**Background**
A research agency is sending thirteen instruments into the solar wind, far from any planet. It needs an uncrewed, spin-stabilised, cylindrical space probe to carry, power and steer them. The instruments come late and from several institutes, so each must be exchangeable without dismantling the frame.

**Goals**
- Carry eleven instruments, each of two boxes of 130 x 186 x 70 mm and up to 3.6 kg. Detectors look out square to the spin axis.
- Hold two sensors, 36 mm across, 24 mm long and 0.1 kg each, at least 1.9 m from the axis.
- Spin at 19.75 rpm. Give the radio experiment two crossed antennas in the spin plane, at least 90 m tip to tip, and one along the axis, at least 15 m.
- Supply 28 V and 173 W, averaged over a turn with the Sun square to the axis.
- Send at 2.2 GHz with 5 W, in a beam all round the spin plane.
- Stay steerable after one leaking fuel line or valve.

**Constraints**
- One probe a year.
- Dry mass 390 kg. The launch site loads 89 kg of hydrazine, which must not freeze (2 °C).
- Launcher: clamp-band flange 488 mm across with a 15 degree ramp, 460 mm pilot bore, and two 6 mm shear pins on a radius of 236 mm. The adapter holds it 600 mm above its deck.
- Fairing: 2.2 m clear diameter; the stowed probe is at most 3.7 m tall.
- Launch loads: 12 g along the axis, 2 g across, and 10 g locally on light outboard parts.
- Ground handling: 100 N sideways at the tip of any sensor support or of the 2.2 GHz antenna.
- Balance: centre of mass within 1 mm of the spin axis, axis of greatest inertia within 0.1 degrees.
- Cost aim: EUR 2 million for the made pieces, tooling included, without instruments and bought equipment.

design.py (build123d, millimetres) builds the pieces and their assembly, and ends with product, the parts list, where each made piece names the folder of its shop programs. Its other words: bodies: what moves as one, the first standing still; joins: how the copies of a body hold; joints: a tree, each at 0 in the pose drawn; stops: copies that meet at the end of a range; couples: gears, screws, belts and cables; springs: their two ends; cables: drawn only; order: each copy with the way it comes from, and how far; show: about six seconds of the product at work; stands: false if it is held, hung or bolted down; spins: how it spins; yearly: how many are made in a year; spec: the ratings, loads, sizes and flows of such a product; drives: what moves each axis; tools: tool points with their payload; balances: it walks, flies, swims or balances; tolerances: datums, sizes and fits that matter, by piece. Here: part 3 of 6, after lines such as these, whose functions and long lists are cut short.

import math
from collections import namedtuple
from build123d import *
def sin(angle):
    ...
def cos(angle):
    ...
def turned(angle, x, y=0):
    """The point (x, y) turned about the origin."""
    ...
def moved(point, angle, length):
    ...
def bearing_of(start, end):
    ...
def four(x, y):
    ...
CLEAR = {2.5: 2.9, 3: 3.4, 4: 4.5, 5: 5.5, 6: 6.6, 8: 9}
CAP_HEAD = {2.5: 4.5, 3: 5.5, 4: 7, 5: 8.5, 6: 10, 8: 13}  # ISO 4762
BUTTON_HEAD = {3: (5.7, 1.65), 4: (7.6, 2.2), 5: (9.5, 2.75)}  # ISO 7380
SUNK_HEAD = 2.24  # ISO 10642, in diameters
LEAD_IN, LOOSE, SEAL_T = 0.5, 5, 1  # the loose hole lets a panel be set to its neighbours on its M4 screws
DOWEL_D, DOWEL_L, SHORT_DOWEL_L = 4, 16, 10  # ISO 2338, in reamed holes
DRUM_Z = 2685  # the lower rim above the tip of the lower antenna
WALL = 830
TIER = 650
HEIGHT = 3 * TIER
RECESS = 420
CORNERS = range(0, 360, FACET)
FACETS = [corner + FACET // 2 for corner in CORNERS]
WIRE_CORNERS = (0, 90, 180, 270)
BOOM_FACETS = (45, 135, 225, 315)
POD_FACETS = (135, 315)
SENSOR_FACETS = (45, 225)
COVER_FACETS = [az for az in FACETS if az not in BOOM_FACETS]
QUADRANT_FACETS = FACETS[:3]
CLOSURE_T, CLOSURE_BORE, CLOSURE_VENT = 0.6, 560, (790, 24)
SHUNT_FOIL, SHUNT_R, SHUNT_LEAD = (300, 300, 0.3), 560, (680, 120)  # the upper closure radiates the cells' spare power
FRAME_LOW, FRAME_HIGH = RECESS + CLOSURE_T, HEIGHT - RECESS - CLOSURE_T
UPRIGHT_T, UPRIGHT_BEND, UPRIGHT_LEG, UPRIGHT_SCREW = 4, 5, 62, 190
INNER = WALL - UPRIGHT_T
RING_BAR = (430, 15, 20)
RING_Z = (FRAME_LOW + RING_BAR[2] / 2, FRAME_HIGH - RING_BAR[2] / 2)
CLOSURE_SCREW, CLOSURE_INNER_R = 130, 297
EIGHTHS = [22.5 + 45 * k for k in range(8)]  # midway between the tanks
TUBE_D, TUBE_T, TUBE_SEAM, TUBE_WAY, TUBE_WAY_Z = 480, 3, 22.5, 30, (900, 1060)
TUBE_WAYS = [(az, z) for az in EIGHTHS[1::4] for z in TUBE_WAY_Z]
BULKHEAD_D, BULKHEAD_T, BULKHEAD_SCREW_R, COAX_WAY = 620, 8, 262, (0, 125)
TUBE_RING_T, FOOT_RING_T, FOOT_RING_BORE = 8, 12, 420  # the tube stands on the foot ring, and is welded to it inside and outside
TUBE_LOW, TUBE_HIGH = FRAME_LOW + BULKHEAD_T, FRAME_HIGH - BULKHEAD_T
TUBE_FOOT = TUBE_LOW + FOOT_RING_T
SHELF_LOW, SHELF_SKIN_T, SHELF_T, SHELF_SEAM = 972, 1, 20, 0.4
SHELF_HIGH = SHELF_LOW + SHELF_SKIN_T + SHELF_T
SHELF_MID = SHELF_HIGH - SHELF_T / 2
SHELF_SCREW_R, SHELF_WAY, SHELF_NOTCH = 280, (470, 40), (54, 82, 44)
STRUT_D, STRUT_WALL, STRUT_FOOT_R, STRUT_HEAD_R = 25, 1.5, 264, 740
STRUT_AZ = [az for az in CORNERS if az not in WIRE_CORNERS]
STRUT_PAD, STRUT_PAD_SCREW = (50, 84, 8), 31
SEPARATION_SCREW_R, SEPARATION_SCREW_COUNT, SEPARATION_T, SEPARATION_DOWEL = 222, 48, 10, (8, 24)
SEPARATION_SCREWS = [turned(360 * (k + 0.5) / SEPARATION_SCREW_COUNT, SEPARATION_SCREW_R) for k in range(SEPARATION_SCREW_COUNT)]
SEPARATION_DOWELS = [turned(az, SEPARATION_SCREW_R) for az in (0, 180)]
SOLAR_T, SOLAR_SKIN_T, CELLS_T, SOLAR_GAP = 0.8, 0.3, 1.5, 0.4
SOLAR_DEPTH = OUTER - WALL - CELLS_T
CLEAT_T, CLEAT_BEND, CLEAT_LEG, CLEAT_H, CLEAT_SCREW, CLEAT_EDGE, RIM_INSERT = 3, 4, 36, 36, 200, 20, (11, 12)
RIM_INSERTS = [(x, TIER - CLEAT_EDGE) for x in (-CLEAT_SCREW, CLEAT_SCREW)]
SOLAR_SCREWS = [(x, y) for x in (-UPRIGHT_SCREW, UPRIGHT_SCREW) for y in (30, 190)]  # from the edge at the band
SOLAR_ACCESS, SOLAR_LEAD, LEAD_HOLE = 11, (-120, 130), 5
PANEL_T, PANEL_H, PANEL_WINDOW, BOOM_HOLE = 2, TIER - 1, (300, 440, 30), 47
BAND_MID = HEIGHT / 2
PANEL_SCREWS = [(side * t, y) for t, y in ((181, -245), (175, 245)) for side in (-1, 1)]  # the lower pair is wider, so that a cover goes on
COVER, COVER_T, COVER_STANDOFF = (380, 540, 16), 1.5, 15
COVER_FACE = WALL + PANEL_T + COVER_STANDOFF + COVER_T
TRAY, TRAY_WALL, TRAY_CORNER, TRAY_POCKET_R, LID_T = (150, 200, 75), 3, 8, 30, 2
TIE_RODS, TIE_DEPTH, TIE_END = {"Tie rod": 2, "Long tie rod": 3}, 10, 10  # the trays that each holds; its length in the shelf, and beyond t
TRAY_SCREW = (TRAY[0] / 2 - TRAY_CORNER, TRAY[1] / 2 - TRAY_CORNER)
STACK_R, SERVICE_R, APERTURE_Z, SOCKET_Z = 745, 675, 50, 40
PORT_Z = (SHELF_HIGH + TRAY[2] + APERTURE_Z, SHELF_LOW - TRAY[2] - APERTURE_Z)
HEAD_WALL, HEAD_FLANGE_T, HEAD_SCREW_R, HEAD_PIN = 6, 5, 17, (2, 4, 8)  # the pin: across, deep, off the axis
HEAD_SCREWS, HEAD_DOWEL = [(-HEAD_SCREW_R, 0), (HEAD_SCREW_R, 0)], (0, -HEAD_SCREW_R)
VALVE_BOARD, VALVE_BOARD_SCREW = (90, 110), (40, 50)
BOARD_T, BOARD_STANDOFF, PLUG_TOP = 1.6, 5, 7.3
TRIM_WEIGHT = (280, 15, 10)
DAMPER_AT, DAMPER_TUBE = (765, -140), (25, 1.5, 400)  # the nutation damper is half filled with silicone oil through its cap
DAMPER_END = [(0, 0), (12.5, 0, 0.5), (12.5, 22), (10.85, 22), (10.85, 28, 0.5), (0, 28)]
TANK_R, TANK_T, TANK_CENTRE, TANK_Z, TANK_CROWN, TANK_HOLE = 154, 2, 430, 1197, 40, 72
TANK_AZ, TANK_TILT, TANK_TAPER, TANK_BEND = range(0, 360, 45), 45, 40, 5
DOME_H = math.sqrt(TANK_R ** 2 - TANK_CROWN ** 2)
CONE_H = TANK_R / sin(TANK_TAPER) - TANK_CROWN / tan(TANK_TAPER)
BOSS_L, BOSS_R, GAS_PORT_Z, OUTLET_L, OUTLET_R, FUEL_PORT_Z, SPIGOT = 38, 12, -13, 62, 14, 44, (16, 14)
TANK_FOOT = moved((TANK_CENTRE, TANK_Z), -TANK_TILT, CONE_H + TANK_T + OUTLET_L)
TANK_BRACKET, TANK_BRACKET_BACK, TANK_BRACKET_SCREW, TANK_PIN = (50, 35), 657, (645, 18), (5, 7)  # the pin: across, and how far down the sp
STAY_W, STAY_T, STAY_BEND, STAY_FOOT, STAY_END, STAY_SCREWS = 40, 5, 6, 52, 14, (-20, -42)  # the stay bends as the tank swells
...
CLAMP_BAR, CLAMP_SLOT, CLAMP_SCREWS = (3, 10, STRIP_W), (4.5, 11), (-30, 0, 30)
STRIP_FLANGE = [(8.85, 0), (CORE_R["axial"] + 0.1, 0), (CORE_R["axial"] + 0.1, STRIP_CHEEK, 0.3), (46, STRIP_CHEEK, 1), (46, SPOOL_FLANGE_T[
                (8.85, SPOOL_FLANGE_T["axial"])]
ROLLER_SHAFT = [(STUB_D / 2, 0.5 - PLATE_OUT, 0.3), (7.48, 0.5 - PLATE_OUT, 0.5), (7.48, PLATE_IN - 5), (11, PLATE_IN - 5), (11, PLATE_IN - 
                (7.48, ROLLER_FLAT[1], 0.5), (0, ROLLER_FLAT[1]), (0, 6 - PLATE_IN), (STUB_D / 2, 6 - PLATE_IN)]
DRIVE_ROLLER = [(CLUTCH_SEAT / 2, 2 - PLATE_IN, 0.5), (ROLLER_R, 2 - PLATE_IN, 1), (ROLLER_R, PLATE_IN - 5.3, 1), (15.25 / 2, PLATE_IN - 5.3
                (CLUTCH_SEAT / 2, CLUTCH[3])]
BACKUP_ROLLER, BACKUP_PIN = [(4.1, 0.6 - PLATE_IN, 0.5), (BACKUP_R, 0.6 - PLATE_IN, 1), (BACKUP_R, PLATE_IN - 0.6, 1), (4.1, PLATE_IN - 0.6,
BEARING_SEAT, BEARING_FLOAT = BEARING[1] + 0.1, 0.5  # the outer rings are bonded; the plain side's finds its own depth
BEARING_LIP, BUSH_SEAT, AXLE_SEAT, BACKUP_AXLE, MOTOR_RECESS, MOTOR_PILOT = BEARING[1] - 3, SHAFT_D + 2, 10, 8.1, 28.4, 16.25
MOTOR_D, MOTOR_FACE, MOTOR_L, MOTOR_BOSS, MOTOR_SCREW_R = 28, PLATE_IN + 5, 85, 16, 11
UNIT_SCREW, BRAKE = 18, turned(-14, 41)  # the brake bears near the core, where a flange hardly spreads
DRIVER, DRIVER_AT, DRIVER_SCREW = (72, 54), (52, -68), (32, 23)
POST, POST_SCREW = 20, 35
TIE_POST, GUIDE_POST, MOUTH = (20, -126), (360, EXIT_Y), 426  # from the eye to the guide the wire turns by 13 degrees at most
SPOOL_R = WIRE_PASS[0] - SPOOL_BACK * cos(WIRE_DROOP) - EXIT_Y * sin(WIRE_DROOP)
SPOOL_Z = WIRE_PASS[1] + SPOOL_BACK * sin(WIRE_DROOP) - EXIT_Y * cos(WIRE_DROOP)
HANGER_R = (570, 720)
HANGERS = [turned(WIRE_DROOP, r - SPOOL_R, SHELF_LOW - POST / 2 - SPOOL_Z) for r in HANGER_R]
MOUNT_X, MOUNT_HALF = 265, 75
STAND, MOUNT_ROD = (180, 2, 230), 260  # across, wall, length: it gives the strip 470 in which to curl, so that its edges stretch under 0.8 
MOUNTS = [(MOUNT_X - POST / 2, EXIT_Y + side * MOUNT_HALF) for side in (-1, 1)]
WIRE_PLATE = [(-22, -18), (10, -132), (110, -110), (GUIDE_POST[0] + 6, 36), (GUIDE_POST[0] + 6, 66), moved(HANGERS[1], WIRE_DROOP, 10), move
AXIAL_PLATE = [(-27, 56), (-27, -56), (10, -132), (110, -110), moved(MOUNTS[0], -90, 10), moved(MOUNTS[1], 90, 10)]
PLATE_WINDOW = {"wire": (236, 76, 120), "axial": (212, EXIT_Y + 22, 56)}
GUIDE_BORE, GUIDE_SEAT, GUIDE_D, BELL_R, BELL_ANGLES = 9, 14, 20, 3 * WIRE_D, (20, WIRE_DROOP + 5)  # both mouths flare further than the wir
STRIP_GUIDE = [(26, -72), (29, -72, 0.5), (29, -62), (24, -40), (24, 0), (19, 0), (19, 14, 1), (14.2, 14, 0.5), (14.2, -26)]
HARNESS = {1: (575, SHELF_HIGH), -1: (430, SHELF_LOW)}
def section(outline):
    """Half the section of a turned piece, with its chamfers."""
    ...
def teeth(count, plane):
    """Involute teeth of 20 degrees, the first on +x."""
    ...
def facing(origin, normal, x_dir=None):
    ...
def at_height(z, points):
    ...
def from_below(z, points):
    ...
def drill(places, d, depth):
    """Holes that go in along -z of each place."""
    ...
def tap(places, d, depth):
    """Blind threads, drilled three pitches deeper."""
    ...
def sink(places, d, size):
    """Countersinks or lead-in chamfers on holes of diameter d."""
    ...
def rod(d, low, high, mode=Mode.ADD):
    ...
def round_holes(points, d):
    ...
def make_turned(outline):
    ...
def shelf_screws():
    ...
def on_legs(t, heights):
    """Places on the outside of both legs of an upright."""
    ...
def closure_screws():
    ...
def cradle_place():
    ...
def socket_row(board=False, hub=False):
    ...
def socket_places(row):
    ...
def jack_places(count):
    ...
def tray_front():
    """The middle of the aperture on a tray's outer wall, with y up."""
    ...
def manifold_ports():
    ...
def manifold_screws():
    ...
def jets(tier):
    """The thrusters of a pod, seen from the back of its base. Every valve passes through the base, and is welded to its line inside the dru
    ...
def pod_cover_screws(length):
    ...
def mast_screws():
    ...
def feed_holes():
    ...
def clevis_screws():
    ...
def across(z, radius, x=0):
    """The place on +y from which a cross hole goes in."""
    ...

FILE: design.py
def make_pin_puller():
    seat = CLEVIS[-1][1]
    with BuildPart() as puller:
        with BuildSketch(Plane.XY.offset(PULLER_BACK)):
            RegularPolygon(5, 6, major_radius=False)
        extrude(amount=6)
        rod(20, PULLER_BACK + 6, seat)
        rod(PULLER_THREAD, seat, PULLER_NOSE)
        rod(LATCH_D + 0.04, seat - 32 - LATCH_STROKE, PULLER_NOSE, Mode.SUBTRACT)
        rod(14.2, seat - 20 - LATCH_STROKE, seat - 16, Mode.SUBTRACT)
    return puller.part


def make_latch_pin():
    seat = CLEVIS[-1][1]
    with BuildPart() as pin:
        rod(LATCH_D, seat - 30, -TAIL)
        with Locations((0, 0, -TAIL)):
            Cone(LATCH_D / 2, LATCH_TIP / 2, LATCH_DEPTH, align=(Align.CENTER, Align.CENTER, Align.MIN))
        chamfer(pin.edges().group_by(Axis.Z)[-1], 1)
        rod(14, seat - 20, seat - 16)
    return pin.part


def make_boom_tube():
    d, wall, start, end = BOOM_TUBE
    with BuildPart() as tube:
        rod(d, start, end)
        rod(d - 2 * wall, start, end, Mode.SUBTRACT)
        drill(across(BOOM_PINS["root"], d / 2) + across(BOOM_PINS["step"], d / 2), BOOM_PIN_D, d)
        drill([facing((d / 2, 0, BOOM_LEAD_Z), (1, 0, 0))], LEAD_HOLE, d / 2)
    return tube.part


def make_boom_rod():
    d, wall, start, end = BOOM_ROD
    with BuildPart() as tube:
        rod(d, start, end)
        rod(d - 2 * wall, start, end, Mode.SUBTRACT)
        drill([*across(BOOM_PINS["step"], d / 2), Rot(0, 0, BOOM_SKEW) * across(BOOM_PINS["tip"], d / 2)[0]], BOOM_PIN_D, d)  # the tip stands upright
        with BuildSketch(Plane.YZ):
            with Locations((0, KEY_AT)):
                SlotOverall(*KEY_SLOT, rotation=90)
        extrude(amount=d, mode=Mode.SUBTRACT)
    return tube.part


def make_reducer():
    with BuildPart() as reducer:
        revolve(section(REDUCER), Axis.Z)
        drill(across(BOOM_PINS["step"], BOOM_TUBE[0] / 2), BOOM_PIN_D, BOOM_TUBE[0])
    return reducer.part


def make_boom_tip(outline):
    """It stands upright; the rod comes in from -x."""
    radius = outline[1][0]
    with BuildPart() as tip:
        revolve(section(outline), Axis.Z)
        drill([facing((-radius, 0, 0), (-1, 0, 0))], ROD_SEAT, radius + SENSOR_LEAD + 4)
        drill(across(0, radius, BOOM_PINS["tip"] - BOOM_L), BOOM_PIN_D, 2 * radius)
        if outline is SENSOR_CAN:
            drill([Pos(SENSOR_LEAD, 0, outline[-1][1])], LEAD_HOLE, outline[-1][1])
    return tip.part


def make_inertia_mass():
    return make_boom_tip(BOOM_TIP)


def make_sensor_can():
    return make_boom_tip(SENSOR_CAN)


def make_boom_sensor():
    with BuildPart() as sensor:
        rod(SENSOR[0], SENSOR_CAN[-1][1], SENSOR_CAN[-1][1] + SENSOR[1])
    return sensor.part


def make_cradle():
    """It is bonded through its facet, with its flange on the pan; y runs along the stowed rod."""
    with BuildPart() as cradle:
        revolve(section(CRADLE), Axis.Z)
        tap(from_below(RELEASE_SEAT, RELEASE_SCREWS), 3, 8.5)
        drill([Pos(*CRADLE_DOWEL)], DOWEL_D, -RELEASE_SEAT)
        drill(across(SADDLE, CRADLE_D), 2 * TROUGH_R, 2 * CRADLE_D)
    return cradle.part


def make_saddle_pad():
    """A washer bent into the cradle's trough, at its free thickness."""
    bore, outside, t = PAD
    with BuildPart() as pad:
        with BuildSketch(Plane.XZ):
            with Locations((0, SADDLE)):
                Circle(TROUGH_R)
                Circle(TROUGH_R - t, mode=Mode.SUBTRACT)
        extrude(amount=outside, both=True)
        rod(outside, 0, CRADLE_TOP + t / 2, Mode.INTERSECT)
        rod(bore, 0, SADDLE, Mode.SUBTRACT)
    return pad.part


def make_cradle_key():
    with BuildPart() as key:
        revolve(section(CRADLE_KEY), Axis.Z)
        with Locations(*((side * (KEY_HEAD + KEY_D) / 2, 0, KEY_GRIP) for side in (-1, 1))):
            Box(KEY_D, KEY_D, KEY_D, align=(Align.CENTER, Align.CENTER, Align.MIN), mode=Mode.SUBTRACT)
        drill(across(KEY_PIN[2], KEY_D / 2), KEY_PIN[0], KEY_D)
    return key.part


def make_release():
    seat, (flange, thickness) = RELEASE_SEAT, RELEASE_FLANGE
    with BuildPart() as case:
        with BuildSketch(Plane.XY.offset(seat)):
            Circle(flange / 2)
            round_holes(RELEASE_SCREWS, CLEAR[3])
            round_holes([CRADLE_DOWEL], DOWEL_D + 0.05)
        extrude(amount=-thickness)
        rod(RELEASE_D, seat - RELEASE_L, seat)
        rod(RELEASE_PILOT[0] - 0.06, seat, seat + RELEASE_PILOT[1])
        rod(5.04, seat - 20, seat + RELEASE_PILOT[1], Mode.SUBTRACT)
        rod(9.2, seat - 10, seat - 5.9, Mode.SUBTRACT)
    return case.part


def make_release_shaft():
    seat = RELEASE_SEAT
    with BuildPart() as shaft:
        rod(4.98, seat - 19, CRADLE_KEY[-1][1] - 1)
        rod(9, seat - 9.9, seat - 6)
        drill(across(KEY_PIN[2], KEY_D / 2), KEY_PIN[0], KEY_D)
    return shaft.part


# ---------------------------------------------------------------- deployers

def posts(kind):
    """Each post's place and its turn."""
    return [(TIE_POST, 0), *(((point, WIRE_DROOP) for point in HANGERS) if kind == "wire" else ((point, 90) for point in MOUNTS))]


def post_points(kind):
    return [point for point, _ in posts(kind)] + [GUIDE_POST] * (kind == "wire")


def motor_screws():
    return [moved(MOTOR, az, MOTOR_SCREW_R) for az in BOOM_FACETS]


def axle_screws(*centres):
    return [moved(centre, az, AXLE_SCREW_R) for centre in centres for az in (0, 120, 240)]


def unit_screws(kind):
    return [moved(centre, az, UNIT_SCREW) for centre in (SPOOL, ROLLER[kind]) for az in (90, 270)]


def driver_screws():
    return [(DRIVER_AT[0] + x, DRIVER_AT[1] + y) for x, y in four(*DRIVER_SCREW)]


def make_side_plate(kind, gear_side):
    way = 1 if gear_side else -1

    def inside(*points):
        return [facing((x, y, way * PLATE_IN), (0, 0, -way)) for x, y in points]

    with BuildPart() as plate:
        with BuildSketch(Plane.XY.offset(way * PLATE_IN)):
            Polygon(*(WIRE_PLATE if kind == "wire" else AXIAL_PLATE), align=None)
            offset(amount=PLATE_MARGIN)
            round_holes([PLATE_WINDOW[kind][:2]], PLATE_WINDOW[kind][2])
        extrude(amount=way * PLATE_T)
        drill(inside(*post_points(kind)), CLEAR[5], PLATE_T)
        drill(inside(SPOOL), BEARING_LIP, PLATE_T)
        drill(inside(SPOOL), BEARING_SEAT, BEARING[2] + BEARING_FLOAT * (not gear_side))
        drill(inside(*BUSHED[kind]), BUSH_SEAT, PLATE_T)
        sink(inside(SPOOL), BEARING_SEAT, LEAD_IN)
        sink(inside(*BUSHED[kind]), BUSH_SEAT, LEAD_IN)
        drill(inside(*IDLE_ROLLERS[kind], *[GUIDE_ROD] * (kind == "wire")), BACKUP_AXLE, PLATE_T)
        if gear_side:
            drill(inside(*STUB_AXLES[kind]), AXLE_SEAT, PLATE_T)
            drill(inside(*STUB_AXLES[kind]), AXLE_RECESS, AXLE_FLANGE - PLATE_IN)
            drill(inside(MOTOR), MOTOR_RECESS, MOTOR_FACE - PLATE_IN)
            drill(inside(MOTOR), MOTOR_PILOT, PLATE_T)
            drill(inside(*motor_screws(), *axle_screws(*STUB_AXLES[kind])), CLEAR[3], PLATE_T)
        else:
            drill(inside(*unit_screws(kind), *driver_screws()), 3, PLATE_T)
            drill(inside(BRAKE), 4, PLATE_T)
    return plate.part


def make_post(guide=False):
    with BuildPart() as post:
        Box(POST, POST, 2 * PLATE_IN)
        tap([Pos(0, 0, PLATE_IN), *from_below(-PLATE_IN, [(0, 0)])], 5, 9.5)
        if guide:
            drill([facing((POST / 2, 0, 0), (1, 0, 0))], GUIDE_SEAT, POST)
        else:
            drill(across(POST_SCREW, POST / 2) + across(-POST_SCREW, POST / 2), 5, POST)
    return post.part

def spool_screws(kind):
    return [turned(az, SPOOL_SCREW_R[kind]) for az in (0, 120, 240)]


def spool_ends(kind, z):
    """The screws' places at both ends of a spool."""
    return at_height(z, spool_screws(kind)) + from_below(-z, spool_screws(kind))


def cut_flat(low, high):
    with Locations((FLAT, 0, low)):
        Box(SHAFT_D, SHAFT_D, high - low, align=(Align.MIN, Align.CENTER, Align.MIN), mode=Mode.SUBTRACT)


def make_spool_core(kind="wire"):
    count, radius, d = CORE_HOLES
    with BuildPart() as core:
        revolve(section(SPOOL_CORE[kind]), Axis.Z)
        drill(at_height(SPOOL_HALF, [turned(60 + 360 * k / count, radius) for k in range(count)]), d, 2 * SPOOL_HALF)
        tap(spool_ends(kind, SPOOL_HALF), 3, 7)
        drill([facing((CORE_R[kind], 0, ANCHOR_Z), (1, 0, 0))], WIRE_D - 1, CORE_R[kind])  # the antenna's bared inner end is potted here, and goes on to the slip ring
        drill([facing((SHAFT_D / 2, 0, SPOOL_PIN[2]), (1, 0, 0))], SPOOL_PIN[0], SHAFT_D)
    return core.part


def clamp_screws(x):
    return [facing((x, 0, z), (1, 0, 0)) for z in CLAMP_SCREWS]


def make_slotted(reel, radius):
    """A reel with the slot and the threads for a clamp bar."""
    depth, width = CLAMP_SLOT
    with BuildPart() as slotted:
        add(reel)
        with Locations((radius, 0, 0)):
            Box(2 * depth, width, 2 * PLATE_IN, mode=Mode.SUBTRACT)
        tap(clamp_screws(radius - depth), 3, 8.5)
    return slotted.part


def make_strip_core():
    return make_slotted(make_spool_core("axial"), CORE_R["axial"])


def make_tape_reel():
    return make_slotted(make_drive_roller(), ROLLER_R)


def make_clamp_bar():
    with BuildPart() as bar:
        Box(*CLAMP_BAR, align=(Align.MIN, Align.CENTER, Align.CENTER))
        drill(clamp_screws(CLAMP_BAR[0]), CLEAR[3], CLAMP_BAR[0])
        sink(clamp_screws(CLAMP_BAR[0]), CLEAR[3], (3 * SUNK_HEAD - CLEAR[3]) / 2)
    return bar.part


def make_spool_flange():
    count, radius, d = FLANGE_HOLES
    with BuildPart() as flange:
        with BuildSketch():
            Circle(FLANGE_R)
            Circle(SPOOL_CORE["wire"][3][0] + 0.1, mode=Mode.SUBTRACT)
            round_holes(spool_screws("wire"), CLEAR[3])
            with PolarLocations(radius, count):
                Circle(d / 2, mode=Mode.SUBTRACT)
        extrude(amount=SPOOL_FLANGE_T["wire"])
    return flange.part


def make_strip_flange():
    with BuildPart() as flange:
        revolve(section(STRIP_FLANGE), Axis.Z)
        drill(at_height(SPOOL_FLANGE_T["axial"], spool_screws("axial")), CLEAR[3], SPOOL_FLANGE_T["axial"])
    return flange.part


def make_deployer_stand():
    d, wall, length = STAND
    with BuildPart() as stand:
        rod(d, -length, 0)
        rod(d - 2 * wall, -length, 0, Mode.SUBTRACT)
    return stand.part


def make_gear(outline, count, low, high):
    with BuildPart() as gear:
        revolve(section(outline), Axis.Z)
        rod(3 * GEAR_MODULE * count, low, high, Mode.SUBTRACT)
        extrude(teeth(count, Plane.XY.offset(low)), amount=high - low)
        rod(2 * outline[0][0], low, high, Mode.SUBTRACT)
        sink([Pos(0, 0, outline[-1][1]), *from_below(outline[0][1], [(0, 0)])], 2 * outline[0][0], outline[0][2])
    return gear.part


def make_wheel(pinned=False):
    count, radius, d = WHEEL_HOLES
    with BuildPart() as wheel:
        add(make_gear(WHEEL, WHEEL_TEETH, 0, WHEEL_W))
        drill(at_height(WHEEL_W, [turned(30 + 360 * k / count, radius) for k in range(count)]), d, WHEEL_W)
        drill([facing((HUB_R, 0, WHEEL_W + HUB_L / 2), (1, 0, 0))], *((SPOOL_PIN[0], 2 * HUB_R) if pinned else (5, HUB_R)))
    return wheel.part


def make_motor_pinion():
    with BuildPart() as pinion:
        add(make_gear(MOTOR_PINION, PINION_TEETH, 0, WHEEL_W))
        drill([facing((MOTOR_PINION[3][0], 0, WHEEL_W + HUB_L / 2), (1, 0, 0))], 4, MOTOR_PINION[3][0])
    return pinion.part


def make_lay_pinion():
    with BuildPart() as pinion:
        add(make_gear(LAY_PINION, PINION_TEETH, LAY_PINION[3][1], LAY_PINION[4][1]))
        cut_flat(*LAY_FLAT)
    return pinion.part


def make_lay_axle():
    with BuildPart() as axle:
        revolve(section(LAY_AXLE), Axis.Z)
        drill(at_height(AXLE_FLANGE, axle_screws((0, 0))), 3, AXLE_FLANGE - LAY_AXLE[0][1])
    return axle.part


def make_roller_shaft():
    with BuildPart() as shaft:
        revolve(section(ROLLER_SHAFT), Axis.Z)
        cut_flat(*ROLLER_FLAT)
    return shaft.part


def make_drive_roller():
    return make_turned(DRIVE_ROLLER)


def make_backup_roller():
    return make_turned(BACKUP_ROLLER)


def make_traverse_screw():
    with BuildPart() as screw:
        rod(SHAFT_D - 0.03, 0.5 - PLATE_OUT, OUTER_GEAR_Z + WHEEL_W)
        chamfer(screw.edges().filter_by(GeomType.CIRCLE), LEAD_IN)
        rod(TRAVERSE_D, 1.15 - PLATE_IN, PLATE_IN - 1.15)
        drill([facing((SHAFT_D / 2, 0, SPOOL_PIN[2]), (1, 0, 0))], SPOOL_PIN[0], SHAFT_D)
    return screw.part


def carriage_outline():
    with BuildSketch() as outline:
        Polygon(*CARRIAGE, align=None)
        fillet(outline.vertices().sort_by_distance((*CARRIAGE[-1], 0))[0], 4.5)
        fillet([outline.vertices().sort_by_distance((*corner, 0))[0] for corner in CARRIAGE[2:-1]], 6)
    return outline.sketch


def make_carriage():
    with BuildPart() as carriage:
        extrude(carriage_outline(), amount=CARRIAGE_T / 2, both=True)
        drill([Pos(0, 0, CARRIAGE_T / 2)], TRAVERSE_NUT + 0.1, CARRIAGE_T)
        drill([Pos(*CARRIAGE_ROD, CARRIAGE_T / 2)], BACKUP_PIN[0] + 0.2, CARRIAGE_T)
        sink([Pos(0, 0, CARRIAGE_T / 2)], TRAVERSE_NUT + 0.1, LEAD_IN)
        drill([facing((CARRIAGE[0][0], EYE[1], 0), (-1, 0, 0))], EYE_D, EYE_L + 2)
    return carriage.part


def make_wire_eye():
    bore, outside, half = EYE_BORE / 2, EYE_D / 2 - 0.05, EYE_L / 2
    mouth = bore + BELL_R - math.sqrt(BELL_R ** 2 - (half - 0.5) ** 2)
    with BuildPart() as eye:
        with BuildSketch(Plane.XZ):
            with BuildLine():
                RadiusArc((mouth, -half), (bore, -0.5), BELL_R)
                Line((bore, -0.5), (bore, 0.5))
                RadiusArc((bore, 0.5), (mouth, half), BELL_R)
                Polyline((mouth, half), (outside - 0.3, half), (outside, half - 0.3), (outside, 0.3 - half), (outside - 0.3, -half), (mouth, -half))
            make_face()
        revolve(axis=Axis.Z)
    return eye.part


def make_wire_guide():
    back, shoulder, bore, shank = GUIDE_POST[0] - POST / 2, GUIDE_POST[0] + POST / 2, GUIDE_BORE / 2, GUIDE_SEAT / 2 - 0.05
    entry, mouth = ((bore + BELL_R * (1 - cos(angle)), BELL_R * sin(angle)) for angle in BELL_ANGLES)
    with BuildPart() as guide:
        with BuildSketch(Plane.XZ):
            with BuildLine():
                RadiusArc((entry[0], back), (bore, back + entry[1]), BELL_R)
                Line((bore, back + entry[1]), (bore, MOUTH - mouth[1]))
                RadiusArc((bore, MOUTH - mouth[1]), (mouth[0], MOUTH), BELL_R)
                Polyline((mouth[0], MOUTH), (GUIDE_D / 2, MOUTH), (GUIDE_D / 2, shoulder), (shank, shoulder), (shank, back + 0.3), (shank - 0.3, back), (entry[0], back))
            make_face()
        revolve(axis=Axis.Z)
    return guide.part


def make_strip_guide():
    return make_turned(STRIP_GUIDE)


def make_wire_tip():
    return make_turned(WIRE_TIP)


def make_element_tip():
    return make_turned(ELEMENT_TIP)


def make_motor():
    with BuildPart() as motor:
        rod(MOTOR_D, -MOTOR_L, 0)
        rod(MOTOR_BOSS, 0, 2)
        rod(6.1, -8, 2, Mode.SUBTRACT)
        drill(at_height(0, [turned(az, MOTOR_SCREW_R) for az in BOOM_FACETS]), 3, 6)
    return motor.part


def make_motor_shaft():
    with BuildPart() as shaft:
        rod(5.99, -8, 22)
        chamfer(shaft.edges().group_by(Axis.Z)[-1], 0.4)
        with Locations((5.5, 0, 16)):
            Box(6, 6, 12, mode=Mode.SUBTRACT)
    return shaft.part


def make_shaft_unit(d, length):
    """The flanged case of a slip ring or of a geared limit switch."""
    with BuildPart() as case:
        with BuildSketch():
            SlotOverall(2 * UNIT_SCREW + 10, d, rotation=90)
            round_holes([(0, -UNIT_SCREW), (0, UNIT_SCREW)], CLEAR[3])
        extrude(amount=2)
        rod(d, 2, length)
        rod(STUB_D + 0.1, 0, 12, Mode.SUBTRACT)
    return case.part


def make_unit_rotor():
    with BuildPart() as rotor:
        rod(STUB_D - 0.05, -12, 12)
    return rotor.part


def make_drag_brake():
    with BuildPart() as brake:
        rod(4, -9.4, -0.4)
        with Locations((0, 0, -1.25)):
            Sphere(1.25)
    return brake.part


# ---------------------------------------------------------------- standard parts

def key_socket(d, top):
    with BuildSketch(Plane.XY.offset(top)) as socket:
        RegularPolygon(0.3 * d, 6, major_radius=False)
    return socket.sketch


def make_screw(standard, d, length):
    with BuildPart() as screw:
        rod(d, -length, 0)
        top = 0
        if standard == "ISO4762":
            top = d
            rod(CAP_HEAD[d], 0, top)
        elif standard == "ISO7380":
            head, top = BUTTON_HEAD[d]
            Cone(head / 2, head / 4, top, align=(Align.CENTER, Align.CENTER, Align.MIN))
        elif standard == "ISO10642":
            Cone(d / 2, SUNK_HEAD * d / 2, (SUNK_HEAD - 1) * d / 2, align=(Align.CENTER, Align.CENTER, Align.MAX))
        extrude(key_socket(0.8 * d, top), amount=-0.4 * d, mode=Mode.SUBTRACT)
    return screw.part


def make_threaded_rod(d, length):
    with BuildPart() as tie:
        rod(d, -length, 0)
    return tie.part


def make_nut(d, flats, height):
    with BuildPart() as nut:
        with BuildSketch():
            RegularPolygon(flats / 2, 6, major_radius=False)
            Circle(d / 2, mode=Mode.SUBTRACT)
        extrude(amount=height)
    return nut.part


def make_spring_pin(d, length):
    with BuildPart() as pin:
        add(make_dowel(d, length))
        rod(0.6 * d, 0, length, Mode.SUBTRACT)
    return pin.part


def make_dowel(d, length):
    with BuildPart() as dowel:
        rod(d, 0, length)
        chamfer(dowel.edges().filter_by(GeomType.CIRCLE), d / 10)
    return dowel.part


def make_e_clip(groove, outside, t):
    with BuildPart() as clip:
        with BuildSketch():
            Circle(outside / 2)
            Circle(groove / 2, mode=Mode.SUBTRACT)
            Rectangle(outside, 0.85 * groove, align=(Align.MIN, Align.CENTER), mode=Mode.SUBTRACT)
        extrude(amount=t)
    return clip.part


def make_flanged_bush(bore, outside, flange, length):
    with BuildPart() as bush:
        rod(outside, 1 - length, 0)
        rod(flange, 0, 1)
        rod(bore, 1 - length, 1, Mode.SUBTRACT)
    return bush.part


def make_clinch_nut():
    with BuildPart() as nut:
        rod(7.9, 0, 2)
        rod(5.4, -0.9, 0)
        rod(4, -0.9, 2, Mode.SUBTRACT)
    return nut.part


# ---------------------------------------------------------------- places

BODY = Pos(0, 0, DRUM_Z)
OUTWARD = facing((0, 0, 0), (1, 0, 0), (0, 1, 0))  # z outward, y up
FLIP = Rot(180, 0, 0)


def about(az):
    return BODY * Rot(0, 0, az)


def wall(az, apothem, z, t=0):
    return about(az) * Pos(apothem, t, z) * OUTWARD


def each(frames, places):
    return [frame * place for frame in frames for place in places]


def leaning(foot, head, low, high):
    way = (Vector(*head, high) - Vector(*foot, low)).normalized()
    level = (Vector(*head, 0) - Vector(*foot, 0)).normalized()
    return facing((*foot, low), way, level - way * level.dot(way))


def meshing(direction, angle, count, other_count, near):
    """The turn of a gear that lies in that direction from one turned by angle, as close to near as its teeth allow."""
    turn, step = direction + 180 - (180 - (direction - angle) * count) / other_count, 360 / other_count
    return turn + step * round((near - turn) / step)


QUADRANTS = [about(corner) for corner in WIRE_CORNERS]
DECKS = [BODY * Pos(0, 0, z) for z in (RECESS, FRAME_HIGH)]
CLOSURES = [deck * Rot(0, 0, corner) for deck in DECKS for corner in WIRE_CORNERS]
LININGS = each(CLOSURES[:4], [Pos(0, 0, CLOSURE_T)]) + each(CLOSURES[4:], [facing((0, 0, 0), (0, 0, -1), (0, 1, 0))])  # z points into the bay
ENDS = [BODY * Pos(0, 0, TUBE_HIGH), BODY * Pos(0, 0, TUBE_LOW) * FLIP]  # z points out of the thrust tube
RING_BARS = [about(az) * Pos(INNER - RING_BAR[1] / 2, 0, z) for z in RING_Z for az in FACETS]
SOLAR = {"upper": lambda az: wall(az, WALL, 2 * TIER), "lower": lambda az: wall(az, WALL, TIER) * Rot(0, 0, 180)}
# Each kind of facet: its pan, core, skin and cells, and its places
SOLAR_SETS = {None: ("Solar pan", "Solar core", "Solar skin", "Cell sheet"),
              **{kind: tuple(f"{title} {layer}" for layer in ("pan", "core", "skin", "cells")) for kind, title in (("upper", "Upper pod"), ("lower", "Lower pod"), ("cradle", "Cradle"))}}
SOLAR_PLACES = {None: [SOLAR["upper"](az) for az in FACETS if az not in POD_FACETS] + [SOLAR["lower"](az) for az in COVER_FACETS],
                **{tier: [SOLAR[tier](az) for az in POD_FACETS] for tier in SOLAR}, "cradle": [SOLAR["lower"](az) for az in SENSOR_FACETS]}
ALL_SOLAR = [place for places in SOLAR_PLACES.values() for place in places]
COVERS = [wall(az, COVER_FACE, BAND_MID) * Rot(0, 180, 0) for az in COVER_FACETS]
PODS = {tier: [wall(az, WALL + (PANEL_T if tier == "middle" else SOLAR_T + POD_SPACER[1]), z) for az in POD_FACETS] for tier, z in POD_Z.items()}
THRUSTERS = [(tier, k, pod, jet) for tier in PODS for k, pod in enumerate(PODS[tier]) for jet in jets(tier)]
JETS, VALVE_PORTS = [pod * jet.face for *_, pod, jet in THRUSTERS], [pod * jet.valve for *_, pod, jet in THRUSTERS]
TANK_SIDES = [about(az) for az in TANK_AZ]
TANKS = each(TANK_SIDES, [facing((TANK_CENTRE, 0, TANK_Z), (cos(TANK_TILT), 0, -sin(TANK_TILT)), (0, 1, 0))])
SEALED = Pos(0, 0, SEAL_T)
MANIFOLDS = [about(az) * Pos(MANIFOLD_R, 0, SHELF_LOW) * FLIP for az in POD_FACETS]
SERVICE_VALVES = [wall(az, WALL, SERVICE_Z, t) for az in POD_FACETS for t in (FILL_T, VENT_T)]
CRADLES = [SOLAR["lower"](az) * cradle_place() for az in SENSOR_FACETS + POD_FACETS]
BOOM_AXES = [about(az) * facing((HINGE_R, 0, BOOM_Z), (1, 0, 0), (0, 0, -1)) for az in SENSOR_FACETS + POD_FACETS]
HINGES = each(BOOM_AXES, [Rot(0, 0, -BOOM_SKEW)])
TO_Y = Rot(-90, 0, 0)  # lays z along y
BOOM_ENDS = each(BOOM_AXES, [facing((0, 0, BOOM_L), (-1, 0, 0), (0, 0, 1))])
TRUSS = BODY * Pos(0, 0, FRAME_HIGH)
CLEATS = [about(az) * Pos(0, 0, z) for z in (CLEAT_EDGE, HEIGHT - CLEAT_EDGE) for az in CORNERS]
ALL_PODS = [(tier, pod) for tier in PODS for pod in PODS[tier]]
POD_BASES = {"upper": "Pod base", "middle": "Middle pod base", "lower": "Lower pod base"}
MAST_BEADS = [BODY * Pos(0, 0, TOWER_TOP + k * BEAD_PITCH + BEAD_GAP) for k in range(BEADS)]
MAST_UNDERSIDE = TOWER_TOP - SKIN_T - MAST_FLANGE_T
DIVIDER_Z = MAST_UNDERSIDE - PILLAR_L - DIVIDER[2]
SMA_SEATS = each(ENDS[:1], at_height(BULKHEAD_T, FEED_THROUGHS))

# Stacks of trays: azimuth, side of the shelf, and what each tray holds
INSTRUMENT = ("Instrument electronics", "Detector")
STACKS = [
    (15, 1, "Transponder", "Diplexer"), (75, 1, "Data handler", "Sun sensor"), (105, 1, *INSTRUMENT), (165, 1, "Attitude electronics", "Attitude scanner"),
    (195, 1, "Transponder", "Diplexer"), (255, 1, *INSTRUMENT), (285, 1, "Command decoder", "Sun sensor"), (345, 1, *INSTRUMENT),
    *((az, -1, *INSTRUMENT) for az in COVER_FACETS),
    (225, -1, "Battery", "Battery"), (45, -1, "Shunt and converters", "Bus regulator", "Valve board"),
]
STACK_FEET = [about(az) * Pos(STACK_R if az in COVER_FACETS else SERVICE_R, 0, SHELF_HIGH if side > 0 else SHELF_LOW) * (Location() if side > 0 else FLIP) for az, side, *_ in STACKS]
LEVELS = [(k, level) for k, stack in enumerate(STACKS) for level in range(len(stack[2:]))]
TRAYS = [(STACKS[k][2 + level], STACK_FEET[k] * Pos(0, 0, level * TRAY[2])) for k, level in LEVELS]
STACK_TOPS = [foot * Pos(0, 0, len(stack[2:]) * TRAY[2]) for foot, stack in zip(STACK_FEET, STACKS)]
HUBS, SIGHTS = ("Command decoder", "Data handler", "Bus regulator"), {"Sun sensor": "Sun sensor head", "Attitude scanner": "Scanner head"}
HEADS = {"Diplexer": "Omni antenna", **SIGHTS}
TRAY_FOR = {"Detector": "Sensor tray", "Transponder": "Radio tray", "Diplexer": "Diplexer tray", "Valve board": "Board tray",
            **dict.fromkeys(HUBS, "Hub tray"), **dict.fromkeys(SIGHTS, "Head tray")}
JACK_COUNT = {"Transponder": 2, "Diplexer": 3}
TRAY_KINDS = ["Tray", *dict.fromkeys(TRAY_FOR.values())]
VALVE_TRAY = TRAYS[-1][1]
SOCKET_ROWS = [socket_row(content == "Valve board", content in HUBS) for content, _ in TRAYS]
SOCKETS = [at * place for (_, at), row in zip(TRAYS, SOCKET_ROWS) for place in socket_places(row)]
HEAD_FACETS = {az: HEADS[upper] for az, *_, upper in STACKS if upper in HEADS}
HEAD_MOUNTS = [at * tray_front() for content, at in TRAYS if content in SIGHTS]
UMBILICAL = ENDS[1] * Pos(*COAX_WAY, BULKHEAD_T)
NUTATION_DAMPER = about(BOOM_FACETS[0]) * Pos(*DAMPER_AT, SHELF_HIGH)
DAMPER_CAP = NUTATION_DAMPER * Pos(0, 0, DAMPER_TUBE[2] + 2 * DAMPER_END[2][1])

# Trim weights, by facet and ring, bring the centre of mass and the axis of greatest inertia onto the spin axis
TRIMS = [(15, 0), (105, 0), (105, 1), (165, 0), (195, 1), (255, 0)]
TRIM_SEATS = [about(az) * Pos(INNER - RING_BAR[1] / 2, 0, RING_Z[ring]) * (FLIP if ring else Location()) * Pos(0, 0, RING_BAR[2] / 2) for az, ring in TRIMS]
JUNCTIONS = {(side, az): about(az) * Pos(r, 0, z) * (Location() if side > 0 else FLIP) for side, (r, z) in HARNESS.items() for az in COVER_FACETS}

WIRE_UNITS = [about(az) * facing((SPOOL_R, 0, SPOOL_Z), (0, -1, 0), (cos(WIRE_DROOP), 0, -sin(WIRE_DROOP))) for az in WIRE_CORNERS]
AXIAL_UNITS = each(ENDS, [facing((-EXIT_Y, 0, -MOUNT_X - STAND[2]), (0, 1, 0), (0, 0, 1))])
UNITS = WIRE_UNITS + AXIAL_UNITS
KINDS = ["wire"] * len(WIRE_UNITS) + ["axial"] * len(AXIAL_UNITS)
ALONG_EXIT = facing((0, EXIT_Y, 0), (1, 0, 0))
SPOOL_TURN = 90
LAY_TURN = meshing(bearing_of(SPOOL, LAY), SPOOL_TURN, WHEEL_TEETH, PINION_TEETH, 200)
MOTOR_TURN = meshing(bearing_of(LAY, MOTOR), LAY_TURN, WHEEL_TEETH, PINION_TEETH, 300)
SPOOLS, LAYS, MOTORS = (Pos(*at) * Rot(0, 0, turn) for at, turn in ((SPOOL, SPOOL_TURN), (LAY, LAY_TURN), (MOTOR, MOTOR_TURN)))
ROLLERS = [unit * Pos(*ROLLER[kind]) * Rot(0, 0, meshing(bearing_of(LAY, ROLLER[kind]), LAY_TURN, WHEEL_TEETH, WHEEL_TEETH, 30)) for unit, kind in zip(UNITS, KINDS)]
IDLER_TURN = meshing(TRAVERSE_AZ, SPOOL_TURN, WHEEL_TEETH, PINION_TEETH, 0)
IDLERS = each(WIRE_UNITS, [Pos(*IDLER) * Rot(0, 0, IDLER_TURN)])
TRAVERSES = each(WIRE_UNITS, [Pos(*TRAVERSE) * Rot(0, 0, meshing(TRAVERSE_AZ, IDLER_TURN, PINION_TEETH, WHEEL_TEETH, 90))])
CARRIAGES = each(WIRE_UNITS, [Pos(*TRAVERSE, CARRIAGE_Z)])
PINNED_SHAFTS, PINIONS = each(UNITS, [SPOOLS]) + TRAVERSES, each(UNITS, [LAYS]) + IDLERS
IDLE_AXES = [unit * Pos(*at) for unit, kind in zip(UNITS, KINDS) for at in IDLE_ROLLERS[kind]]
CLAMP_BARS = [bar for unit, reel in zip(AXIAL_UNITS, ROLLERS[4:]) for bar in (unit * SPOOLS * Pos(CORE_R["axial"] - CLAMP_SLOT[0], 0, 0), reel * Pos(ROLLER_R - CLAMP_SLOT[0], 0, 0))]
WHEELS = each([shaft for unit, roller in zip(UNITS, ROLLERS) for shaft in (unit * LAYS, roller)], [Pos(0, 0, GEAR_Z)])
ROLLER_AXES = [unit * Pos(*ROLLER[kind]) for unit, kind in zip(UNITS, KINDS)]
SHAFT_END = Pos(0, 0, -PLATE_OUT) * Rot(0, 180, 0)
ELEMENT_OUT = [UPPER_END - MAST_TOP, DRUM_Z + TUBE_LOW - STRIP_GUIDE[-2][1]]
ELEMENT_MOUTHS = [BODY * Pos(0, 0, MAST_TOP), ENDS[1] * Pos(0, 0, STRIP_GUIDE[-2][1])]
MOUTHS = each(WIRE_UNITS, [ALONG_EXIT * Pos(0, 0, MOUTH)]) + ELEMENT_MOUTHS
PAID_OUT = [WIRE_OUT] * len(WIRE_UNITS) + ELEMENT_OUT
TIPS = [mouth * Pos(0, 0, out - TIP_L[kind]) for mouth, out, kind in zip(MOUTHS, PAID_OUT, KINDS)]

AT = {
    "Thrust tube": [BODY],
    "Foot ring": [BODY * Pos(0, 0, TUBE_LOW)],
    "End ring": [BODY * Pos(0, 0, TUBE_HIGH - TUBE_RING_T)],
    "Shelf ring": [BODY * Pos(0, 0, SHELF_LOW - TUBE_RING_T)],
    "Strut": [about(az) * leaning((STRUT_FOOT_R, 0), (STRUT_HEAD_R, 0), TUBE_FOOT, SHELF_LOW - STRUT_PAD[2]) for az in STRUT_AZ],
    "Strut pad": [about(az) * Pos(STRUT_HEAD_R, 0, SHELF_LOW - STRUT_PAD[2]) for az in STRUT_AZ],
    "Shelf quadrant": each(QUADRANTS, [Pos(0, 0, SHELF_HIGH - SHELF_T)]),
    "Shelf skin": each(QUADRANTS, [Pos(0, 0, SHELF_LOW)]),
    "Shelf screw": each(QUADRANTS, at_height(SHELF_HIGH, shelf_screws())),
    "Upright": [about(az) for az in CORNERS if az not in WIRE_CORNERS],
    "Wire upright": QUADRANTS,
    "Upright screw": each([about(az) for az in CORNERS], on_legs(UPRIGHT_SCREW, [SHELF_MID])),
    "Ring bar": RING_BARS,
    "Ring screw": each(RING_BARS, [Pos(RING_BAR[1] / 2 + UPRIGHT_T, t, 0) * OUTWARD for t in (-UPRIGHT_SCREW, UPRIGHT_SCREW)]),
    "Closure": CLOSURES,
    "Blanket": LININGS,
    "Shunt foil": each(LININGS[4:], [Rot(0, 0, QUADRANT_FACETS[1]) * Pos(SHUNT_R, 0, 0)]),
    "Closure screw": each(CLOSURES[:4], from_below(0, closure_screws())) + each(CLOSURES[4:], at_height(CLOSURE_T, closure_screws())),
    "Upper bulkhead": ENDS[:1],
    "Lower bulkhead": ENDS[1:],
    "Bulkhead screw": each(ENDS[1:], at_height(BULKHEAD_T, [turned(az, BULKHEAD_SCREW_R) for az in FACETS])),
    "Separation ring": each(ENDS[1:], [Pos(0, 0, BULKHEAD_T)]),
    "Separation screw": each(ENDS[1:], at_height(BULKHEAD_T + SEPARATION_T, SEPARATION_SCREWS)),
    "Separation dowel": each(ENDS[1:], at_height((BULKHEAD_T - SEPARATION_DOWEL[1]) / 2, SEPARATION_DOWELS)),

    **{name: SOLAR_PLACES[kind] for kind, names in SOLAR_SETS.items() for name in names},
    "Facet screw": each(ALL_SOLAR, at_height(SOLAR_T, SOLAR_SCREWS)),
    "Rim insert": each(ALL_SOLAR, at_height(SOLAR_T, RIM_INSERTS)),
    "Rim cleat": CLEATS,
    "Cleat screw": each(CLEATS, [place * Pos(0, 0, -CLEAT_T) * FLIP for place in on_legs(CLEAT_SCREW, [0])]),
    "Band panel": [wall(az, WALL, BAND_MID) * (Location() if az % 90 < 45 else Pos(0, 0, PANEL_T) * Rot(0, 180, 0)) for az in COVER_FACETS],
    "Boom panel": [wall(az, WALL, BAND_MID) for az in SENSOR_FACETS],
    "Pod panel": [wall(az, WALL, BAND_MID) for az in POD_FACETS],
    "Panel screw": each([wall(az, WALL, BAND_MID) for az in BOOM_FACETS], at_height(PANEL_T, PANEL_SCREWS)),
    "Band cover": COVERS,
    "Cover spacer": each(COVERS, at_height(COVER_T, PANEL_SCREWS)),
    "Cover screw": each(COVERS, from_below(0, PANEL_SCREWS)),
    "Port": [wall(az, COVER_FACE, z) for az in COVER_FACETS for z in PORT_Z[az in HEAD_FACETS:]],
    "Head port": [wall(az, COVER_FACE, PORT_Z[0]) for az, head in HEAD_FACETS.items() if head not in SIGHTS.values()],
    "Sight port": [wall(az, COVER_FACE, PORT_Z[0]) for az, head in HEAD_FACETS.items() if head in SIGHTS.values()],
    "Head mount": HEAD_MOUNTS,
    "Head dowel": each(HEAD_MOUNTS, [Pos(*HEAD_DOWEL, -SHORT_DOWEL_L / 2)]),
    "Head screw": each(HEAD_MOUNTS, at_height(HEAD_FLANGE_T, HEAD_SCREWS)),
    **{name: [wall(az, COVER_FACE, PORT_Z[0]) for az, head in HEAD_FACETS.items() if head == name] for name in HEADS.values()},

    **{name: [at for content, at in TRAYS if TRAY_FOR.get(content, "Tray") == name] for name in TRAY_KINDS},
    **{content: [at for other, at in TRAYS if other == content] for content, _ in TRAYS[:-1]},
    "Valve board": [VALVE_TRAY * Pos(0, 0, TRAY_WALL + BOARD_STANDOFF)],
    "Valve board spacer": each([VALVE_TRAY], at_height(TRAY_WALL, four(*VALVE_BOARD_SCREW))),
    "Valve board screw": each([VALVE_TRAY], at_height(TRAY_WALL + BOARD_STANDOFF + BOARD_T, four(*VALVE_BOARD_SCREW))),
    "Socket": SOCKETS,
    "Jack bush": [at * place for content, at in TRAYS for place in jack_places(JACK_COUNT.get(content, 0))],
    "Socket nut": each(SOCKETS, from_below(-TRAY_WALL, [(0, 0)])),
    "Umbilical socket": [UMBILICAL],
    "Umbilical nut": each([UMBILICAL], from_below(-BULKHEAD_T, [(0, 0)])),
    "Tray lid": STACK_TOPS,
    **{name: each([top for top, stack in zip(STACK_TOPS, STACKS) if len(stack[2:]) == count], at_height(TIE_END, four(*TRAY_SCREW))) for name, count in TIE_RODS.items()},
    "Tie nut": each(STACK_TOPS, at_height(LID_T, four(*TRAY_SCREW))),
    "Junction": list(JUNCTIONS.values()),
    "Facet bush": each(ALL_SOLAR, [Pos(*SOLAR_LEAD, SOLAR_DEPTH - 4) * FLIP]),

    "Hinge lead bush": each(HINGES[:2], [Pos(HINGE_LEAD_X, 0, CLEVIS_BACK + CLEVIS_FLANGE + 2) * FLIP]),
    "Boom lead bush": each(HINGES[:2], [Pos(BOOM_TUBE[0] / 2 - 3, 0, BOOM_LEAD_Z) * OUTWARD]),
    "Feed-through": SMA_SEATS,
    "Feed-through nut": each(SMA_SEATS, from_below(-BULKHEAD_T, [(0, 0)])),
    "Tube bush": [wall(az, TUBE_D / 2 - TUBE_T - 3, z) for az, z in TUBE_WAYS],
    "Shelf bush": [about(az) * Pos(SHELF_WAY[0], 0, SHELF_LOW - 1) for az in EIGHTHS],
    "Trim weight": TRIM_SEATS,
    "Trim screw": each(TRIM_SEATS, at_height(TRIM_WEIGHT[2], [(0, -CLOSURE_SCREW), (0, CLOSURE_SCREW)])),
    "Damper tube": [NUTATION_DAMPER * Pos(0, 0, DAMPER_END[2][1])],
    "Damper end": [NUTATION_DAMPER],
    "Damper screw": each([NUTATION_DAMPER], from_below(SHELF_LOW - SHELF_HIGH, [(0, 0)])),
    "Damper cap": [DAMPER_CAP * FLIP],
    "Damper seal": [DAMPER_CAP],
    "Damper plug": [DAMPER_CAP * SEALED],

    "Tank dome": each(TANKS, [FLIP]),
    "Tank cone": TANKS,
    "Tank boss": each(TANKS, [Pos(0, 0, -DOME_H - TANK_T)]),
    "Tank outlet": each(TANKS, [Pos(0, 0, CONE_H + TANK_T)]),
    "Tank heater": TANKS,
    "Tank stay": each(TANK_SIDES, [facing((TUBE_D / 2, 0, STAY_Z), (1, 0, 0), (0, 0, 1))]),
    "Tank screw": each(TANKS, from_below(-DOME_H - TANK_T - BOSS_L - STAY_T, [(0, 0)])),
    "Stay screw": [wall(az, math.sqrt((TUBE_D / 2 - TUBE_T) ** 2 - (CAP_HEAD[5] / 2) ** 2), STAY_Z + x) * FLIP for az in TANK_AZ for x in STAY_SCREWS],
    "Tank bracket": each(TANK_SIDES, [Pos(TANK_FOOT[0], 0, TANK_FOOT[1])]),
    "Tank pin": each(TANKS, [Pos(-TANK_BRACKET[0] / 2, 0, CONE_H + TANK_T + OUTLET_L + TANK_PIN[1]) * OUTWARD]),
    "Tank bracket screw": each(TANK_SIDES, [Pos(TANK_BRACKET_SCREW[0], side * TANK_BRACKET_SCREW[1], SHELF_HIGH + TANK_BRACKET[1]) for side in (-1, 1)]),
    "Manifold": MANIFOLDS,
    "Manifold screw": each(MANIFOLDS, at_height(MANIFOLD[2], manifold_screws())),
    **{name: each(MANIFOLDS, [port]) for name, port in manifold_ports().items()},
    "Service valve": SERVICE_VALVES,
    "Service nut": each(SERVICE_VALVES, [Pos(0, 0, PANEL_T)]),
    **{name: [pod * jet.seat for *_, pod, jet in THRUSTERS if jet.block == name] for name in ("Thruster block", "Canted block")},
    **{name: JETS for name in ("Injector", "Chamber", "Catalyst bed", "Bed heater", "Heat shield")},
    "Bed plate": each(JETS, [Pos(0, 0, z) for z in BED_Z]),
    "Thruster standoff": each(JETS, at_height(0, STANDOFFS)),
    "Thruster screw": each(JETS, at_height(STANDOFF_L + SHIELD_T, STANDOFFS)),
    "Valve seal": VALVE_PORTS,
    "Thruster valve": each(VALVE_PORTS, [SEALED]),
    "Block screw": [pod * screw * Pos(0, 0, POD_BASE_T) for *_, pod, jet in THRUSTERS for screw in jet.screws],
    **{name: PODS[tier] for tier, name in POD_BASES.items()},
    **{f"{tier.title()} pod {layer}": each(PODS[tier], [Pos(0, 0, POD[2]) * Rot(0, 180, 0)]) for tier in PODS for layer in ("cover", "blanket")},
    "Pod cover screw": each([pod for _, pod in ALL_PODS], pod_cover_screws(POD[1])),
    "Pod heater": [pod * Pos(POD_LEAD[tier][0], POD_FOIL_Y, POD_BASE_T) for tier, pod in ALL_PODS],
    "Pod bush": [pod * Pos(*POD_LEAD[tier], POD_BASE_T + 1 - POD_BUSH_L) for tier, pod in ALL_PODS],
    "Pod spacer": each(PODS["upper"] + PODS["lower"], at_height(-POD_SPACER[1], four(*POD_SCREW))),
    "Pod screw": each(PODS["upper"] + PODS["lower"], from_below(-POD_SPACER[1] - SOLAR_T, four(*POD_SCREW))),
    "Middle pod screw": each(PODS["middle"], from_below(-PANEL_T, four(*POD_SCREW))),

    "Truss foot": [TRUSS],
    "Truss head": [BODY * Pos(0, 0, TRUSS_HIGH)],
    "Truss leg": each(QUADRANTS, [leaning((LEG_R[0], 0), (LEG_R[1], 0), TRUSS_LOW, TRUSS_HIGH)]),
    "Truss brace": [about(az) * leaning((BRACE_FOOT[0] + out, way * BRACE_FOOT[1]), (BRACE_HEAD[0] + out, way * BRACE_HEAD[1]), TRUSS_LOW, TRUSS_HIGH)
                    for az in BOOM_FACETS for way, out in ((1, 0), (-1, BRACE_APART))],
    "Truss screw": each([TRUSS], at_height(TRUSS_T, [turned(az, BULKHEAD_SCREW_R) for az in FACETS])),
    "Lower cone": [BODY * Pos(0, 0, HEIGHT - 2 * SKIN_T)],
    "Base flange": [BODY * Pos(0, 0, HEIGHT)],
    "Base screw": each([BODY], at_height(HEIGHT, [turned(az, BASE_SCREW_R) for az in EIGHTHS])),
    "Upper cone": [BODY * Pos(0, 0, MID_Z - 2 * SKIN_T)],
    "Middle flange": [BODY * Pos(0, 0, MID_Z)],
    "Cone screw": each([BODY], at_height(MID_Z, [turned(az, MID_SCREW_R) for az in EIGHTHS])),
    "Clinch nut": each([BODY], from_below(MID_Z - 3 * SKIN_T, [turned(az, MID_SCREW_R) for az in EIGHTHS])),
    "Top flange": [BODY * Pos(0, 0, TOP_FLANGE_Z)],
    "Mast foot": [BODY * Pos(0, 0, TOWER_TOP - SKIN_T)],
    "Mast screw": each([BODY], at_height(TOWER_TOP, mast_screws())),
    "Mast tube": [BODY * Pos(0, 0, MAST_LOW)],
    "Mast bush": [BODY * Pos(0, 0, MAST_LOW) * FLIP, BODY * Pos(0, 0, MAST_LOW + MAST_L)],
    "Mast ring": each(MAST_BEADS, [Pos(0, 0, -BEAD_GAP)]),
    "Mast bead": MAST_BEADS,
    **{name: [bead * Pos(*hole, BEAD_WEB_TOP) for bead, hole in zip(MAST_BEADS[n::2], feed_holes())] for n, name in enumerate(("Sheath ferrule", "Core terminal"))},
    "Divider pillar": each([BODY], from_below(MAST_UNDERSIDE, PILLARS)),
    "Power divider": [BODY * Pos(0, 0, DIVIDER_Z)],
    "Divider screw": each([BODY], from_below(DIVIDER_Z, PILLARS)),

    "Boom bracket": [wall(az, BRACKET_R, BOOM_Z) * Rot(0, 180, 0) for az in SENSOR_FACETS + POD_FACETS],
    "Boom bracket screw": each([about(az) for az in SENSOR_FACETS + POD_FACETS], from_below(SHELF_LOW, BRACKET_SCREWS)),
    **{name: HINGES for name in ("Clevis", "Pin puller", "Latch pin", "Knuckle", "Boom tube", "Reducer", "Boom rod")},
    "Clevis screw": each(HINGES, at_height(CLEVIS_BACK + CLEVIS_FLANGE, clevis_screws())),
    "Clevis dowel": each(HINGES, at_height(CLEVIS_BACK - DOWEL_L / 2, CLEVIS_DOWELS)),
    "Hinge pin": each(HINGES, [TO_Y]),
    "Pin set screw": each(HINGES, [facing((-HINGE_PIN[1][0] - 10, 0, 0), (-1, 0, 0))]),
    "Hinge bush": each(HINGES, [facing((0, side * FORK / 2, 0), (0, side, 0)) for side in (-1, 1)]),
    "Spring arbor": each(HINGES, [Pos(0, FORK / 2 - SPRING_ARBOR[-1][1], 0) * TO_Y]),
    "Hinge spring": each(HINGES, [facing((0, SPRING_Y, 0), (0, -1, 0), (-1, 0, 0))]),
    **{name: each(HINGES, [Pos(0, -FORK / 2, 0) * TO_Y]) for name in ("Hinge damper", "Damper rotor")},
    "Tube pin": each(HINGES, [Pos(0, -BOOM_TUBE[0] / 2, BOOM_PINS[spot]) * TO_Y for spot in ("root", "step")]),
    "Tip pin": each(BOOM_AXES, [Pos(0, -BOOM_TUBE[0] / 2, BOOM_PINS["tip"]) * TO_Y]),
    "Sensor can": BOOM_ENDS[:2],
    "Magnetometer": BOOM_ENDS[:1],
    "Plasma wave sensor": BOOM_ENDS[1:2],
    "Inertia mass": BOOM_ENDS[2:],
    **{name: CRADLES for name in ("Cradle", "Saddle pad", "Cradle key", "Release actuator", "Release shaft")},
    "Key pin": each(CRADLES, [Pos(0, -KEY_PIN[1] / 2, KEY_PIN[2]) * TO_Y]),
    "Cradle dowel": each(CRADLES, [Pos(*CRADLE_DOWEL, CRADLE_DOWEL_END - DOWEL_L)]),
    "Release screw": each(CRADLES, from_below(RELEASE_SEAT - RELEASE_FLANGE[1], RELEASE_SCREWS)),

    **{f"Wire {side} plate": WIRE_UNITS for side in ("gear", "plain")},
    **{f"Axial {side} plate": AXIAL_UNITS for side in ("gear", "plain")},
    "Post": [unit * Pos(*at) * Rot(0, 0, turn) for unit, kind in zip(UNITS, KINDS) for at, turn in posts(kind)],
    "Guide post": each(WIRE_UNITS, [Pos(*GUIDE_POST)]),
    "Post screw": [unit * screw for unit, kind in zip(UNITS, KINDS) for screw in at_height(PLATE_OUT, post_points(kind)) + from_below(-PLATE_OUT, post_points(kind))],
    "Hanger screw": each(QUADRANTS, at_height(SHELF_HIGH, [(r, side * POST_SCREW) for r in HANGER_R for side in (-1, 1)])),
    "Deployer stand": ENDS,
    "Mount rod": each(ENDS, at_height(BULKHEAD_T + 8, four(MOUNT_HALF, POST_SCREW))),
    "Mount nut": each(ENDS, at_height(BULKHEAD_T, four(MOUNT_HALF, POST_SCREW))),
    "Spool core": each(WIRE_UNITS, [SPOOLS]),
    "Strip core": each(AXIAL_UNITS, [SPOOLS]),
    "Clamp bar": CLAMP_BARS,
    "Clamp screw": each(CLAMP_BARS, clamp_screws(CLAMP_BAR[0])),
    "Spool flange": each(WIRE_UNITS, [SPOOLS * Pos(0, 0, z) for z in (SPOOL_HALF, -SPOOL_HALF - SPOOL_FLANGE_T["wire"])]),
    "Strip flange": each(AXIAL_UNITS, [SPOOLS * turn * Pos(0, 0, SPOOL_HALF) for turn in (Location(), FLIP)]),
    "Spool screw": [unit * SPOOLS * at for unit, kind in zip(UNITS, KINDS) for at in spool_ends(kind, SPOOL_HALF + SPOOL_FLANGE_T[kind])],
    "Wire winding": WIRE_UNITS,
    "Strip winding": AXIAL_UNITS,
    **{name: each(UNITS, [Pos(0, 0, PLATE_IN), Pos(0, 0, -PLATE_IN) * FLIP]) for name in ("Bearing inner ring", "Bearing outer ring")},
    "Spool wheel": each(PINNED_SHAFTS, [Pos(0, 0, OUTER_GEAR_Z + WHEEL_W) * FLIP]),
    "Spool pin": each(PINNED_SHAFTS, [Pos(-SPOOL_PIN[1] / 2, 0, SPOOL_PIN[2]) * OUTWARD]),
    "Wheel": WHEELS,
    "Wheel set screw": each(WHEELS, [Pos(FLAT + 6, 0, WHEEL_W + HUB_L / 2) * OUTWARD]),
    "Lay axle": [unit * Pos(*at) for unit, kind in zip(UNITS, KINDS) for at in STUB_AXLES[kind]],
    "Axle screw": [unit * screw for unit, kind in zip(UNITS, KINDS) for screw in at_height(PLATE_OUT, axle_screws(*STUB_AXLES[kind]))],
    "Lay pinion": PINIONS,
    "Lay clip": each(PINIONS, [Pos(0, 0, LAY_AXLE[7][1] + 0.05)]),
    "Traverse screw": TRAVERSES,
    **{name: CARRIAGES for name in ("Traverse nut", "Carriage")},
    "Wire eye": each(CARRIAGES, [Pos(*EYE) * OUTWARD]),
    "Guide rod": each(WIRE_UNITS, [Pos(*GUIDE_ROD, -BACKUP_PIN[1] / 2)]),
    "Motor": each(UNITS, [Pos(*MOTOR, MOTOR_FACE)]),
    "Motor shaft": each(UNITS, [MOTORS * Pos(0, 0, MOTOR_FACE)]),
    "Motor screw": each(UNITS, at_height(PLATE_OUT, motor_screws())),
    "Motor pinion": each(UNITS, [MOTORS * Pos(0, 0, GEAR_Z)]),
    "Pinion set screw": each(UNITS, [MOTORS * Pos(7.5, 0, GEAR_Z + WHEEL_W + HUB_L / 2) * OUTWARD]),
    **{name: ROLLERS for name in ("Roller shaft", "Roller clutch", "Clutch hub")},
    "Drive roller": ROLLERS[:4],
    **{name: ROLLERS[4:] for name in ("Tape reel", "Tape winding")},
    "Roller bush": each([unit * Pos(*at) for unit, kind in zip(UNITS, KINDS) for at in BUSHED[kind]], [Pos(0, 0, PLATE_IN) * FLIP, Pos(0, 0, -PLATE_IN)]),
    "Backup roller": IDLE_AXES,
    "Backup axle": each(IDLE_AXES, [Pos(0, 0, -BACKUP_PIN[1] / 2)]),
    "Hold-down sleeve": IDLE_AXES[4:],
    **{name: each(UNITS, [SHAFT_END]) for name in ("Slip ring", "Slip ring rotor")},
    **{name: each(ROLLER_AXES, [SHAFT_END]) for name in ("Limit switch", "Limit switch shaft")},
    "Unit screw": [unit * screw for unit, kind in zip(UNITS, KINDS) for screw in from_below(-PLATE_OUT - 2, unit_screws(kind))],
    "Drag brake": [unit * Pos(*BRAKE, -SPOOL_HALF - SPOOL_FLANGE_T[kind]) for unit, kind in zip(UNITS, KINDS)],
    "Driver board": each(UNITS, [Pos(*DRIVER_AT, -PLATE_OUT - BOARD_STANDOFF) * FLIP]),
    "Driver spacer": each(UNITS, from_below(-PLATE_OUT, driver_screws())),
    "Driver screw": each(UNITS, from_below(-PLATE_OUT - BOARD_STANDOFF - BOARD_T, driver_screws())),
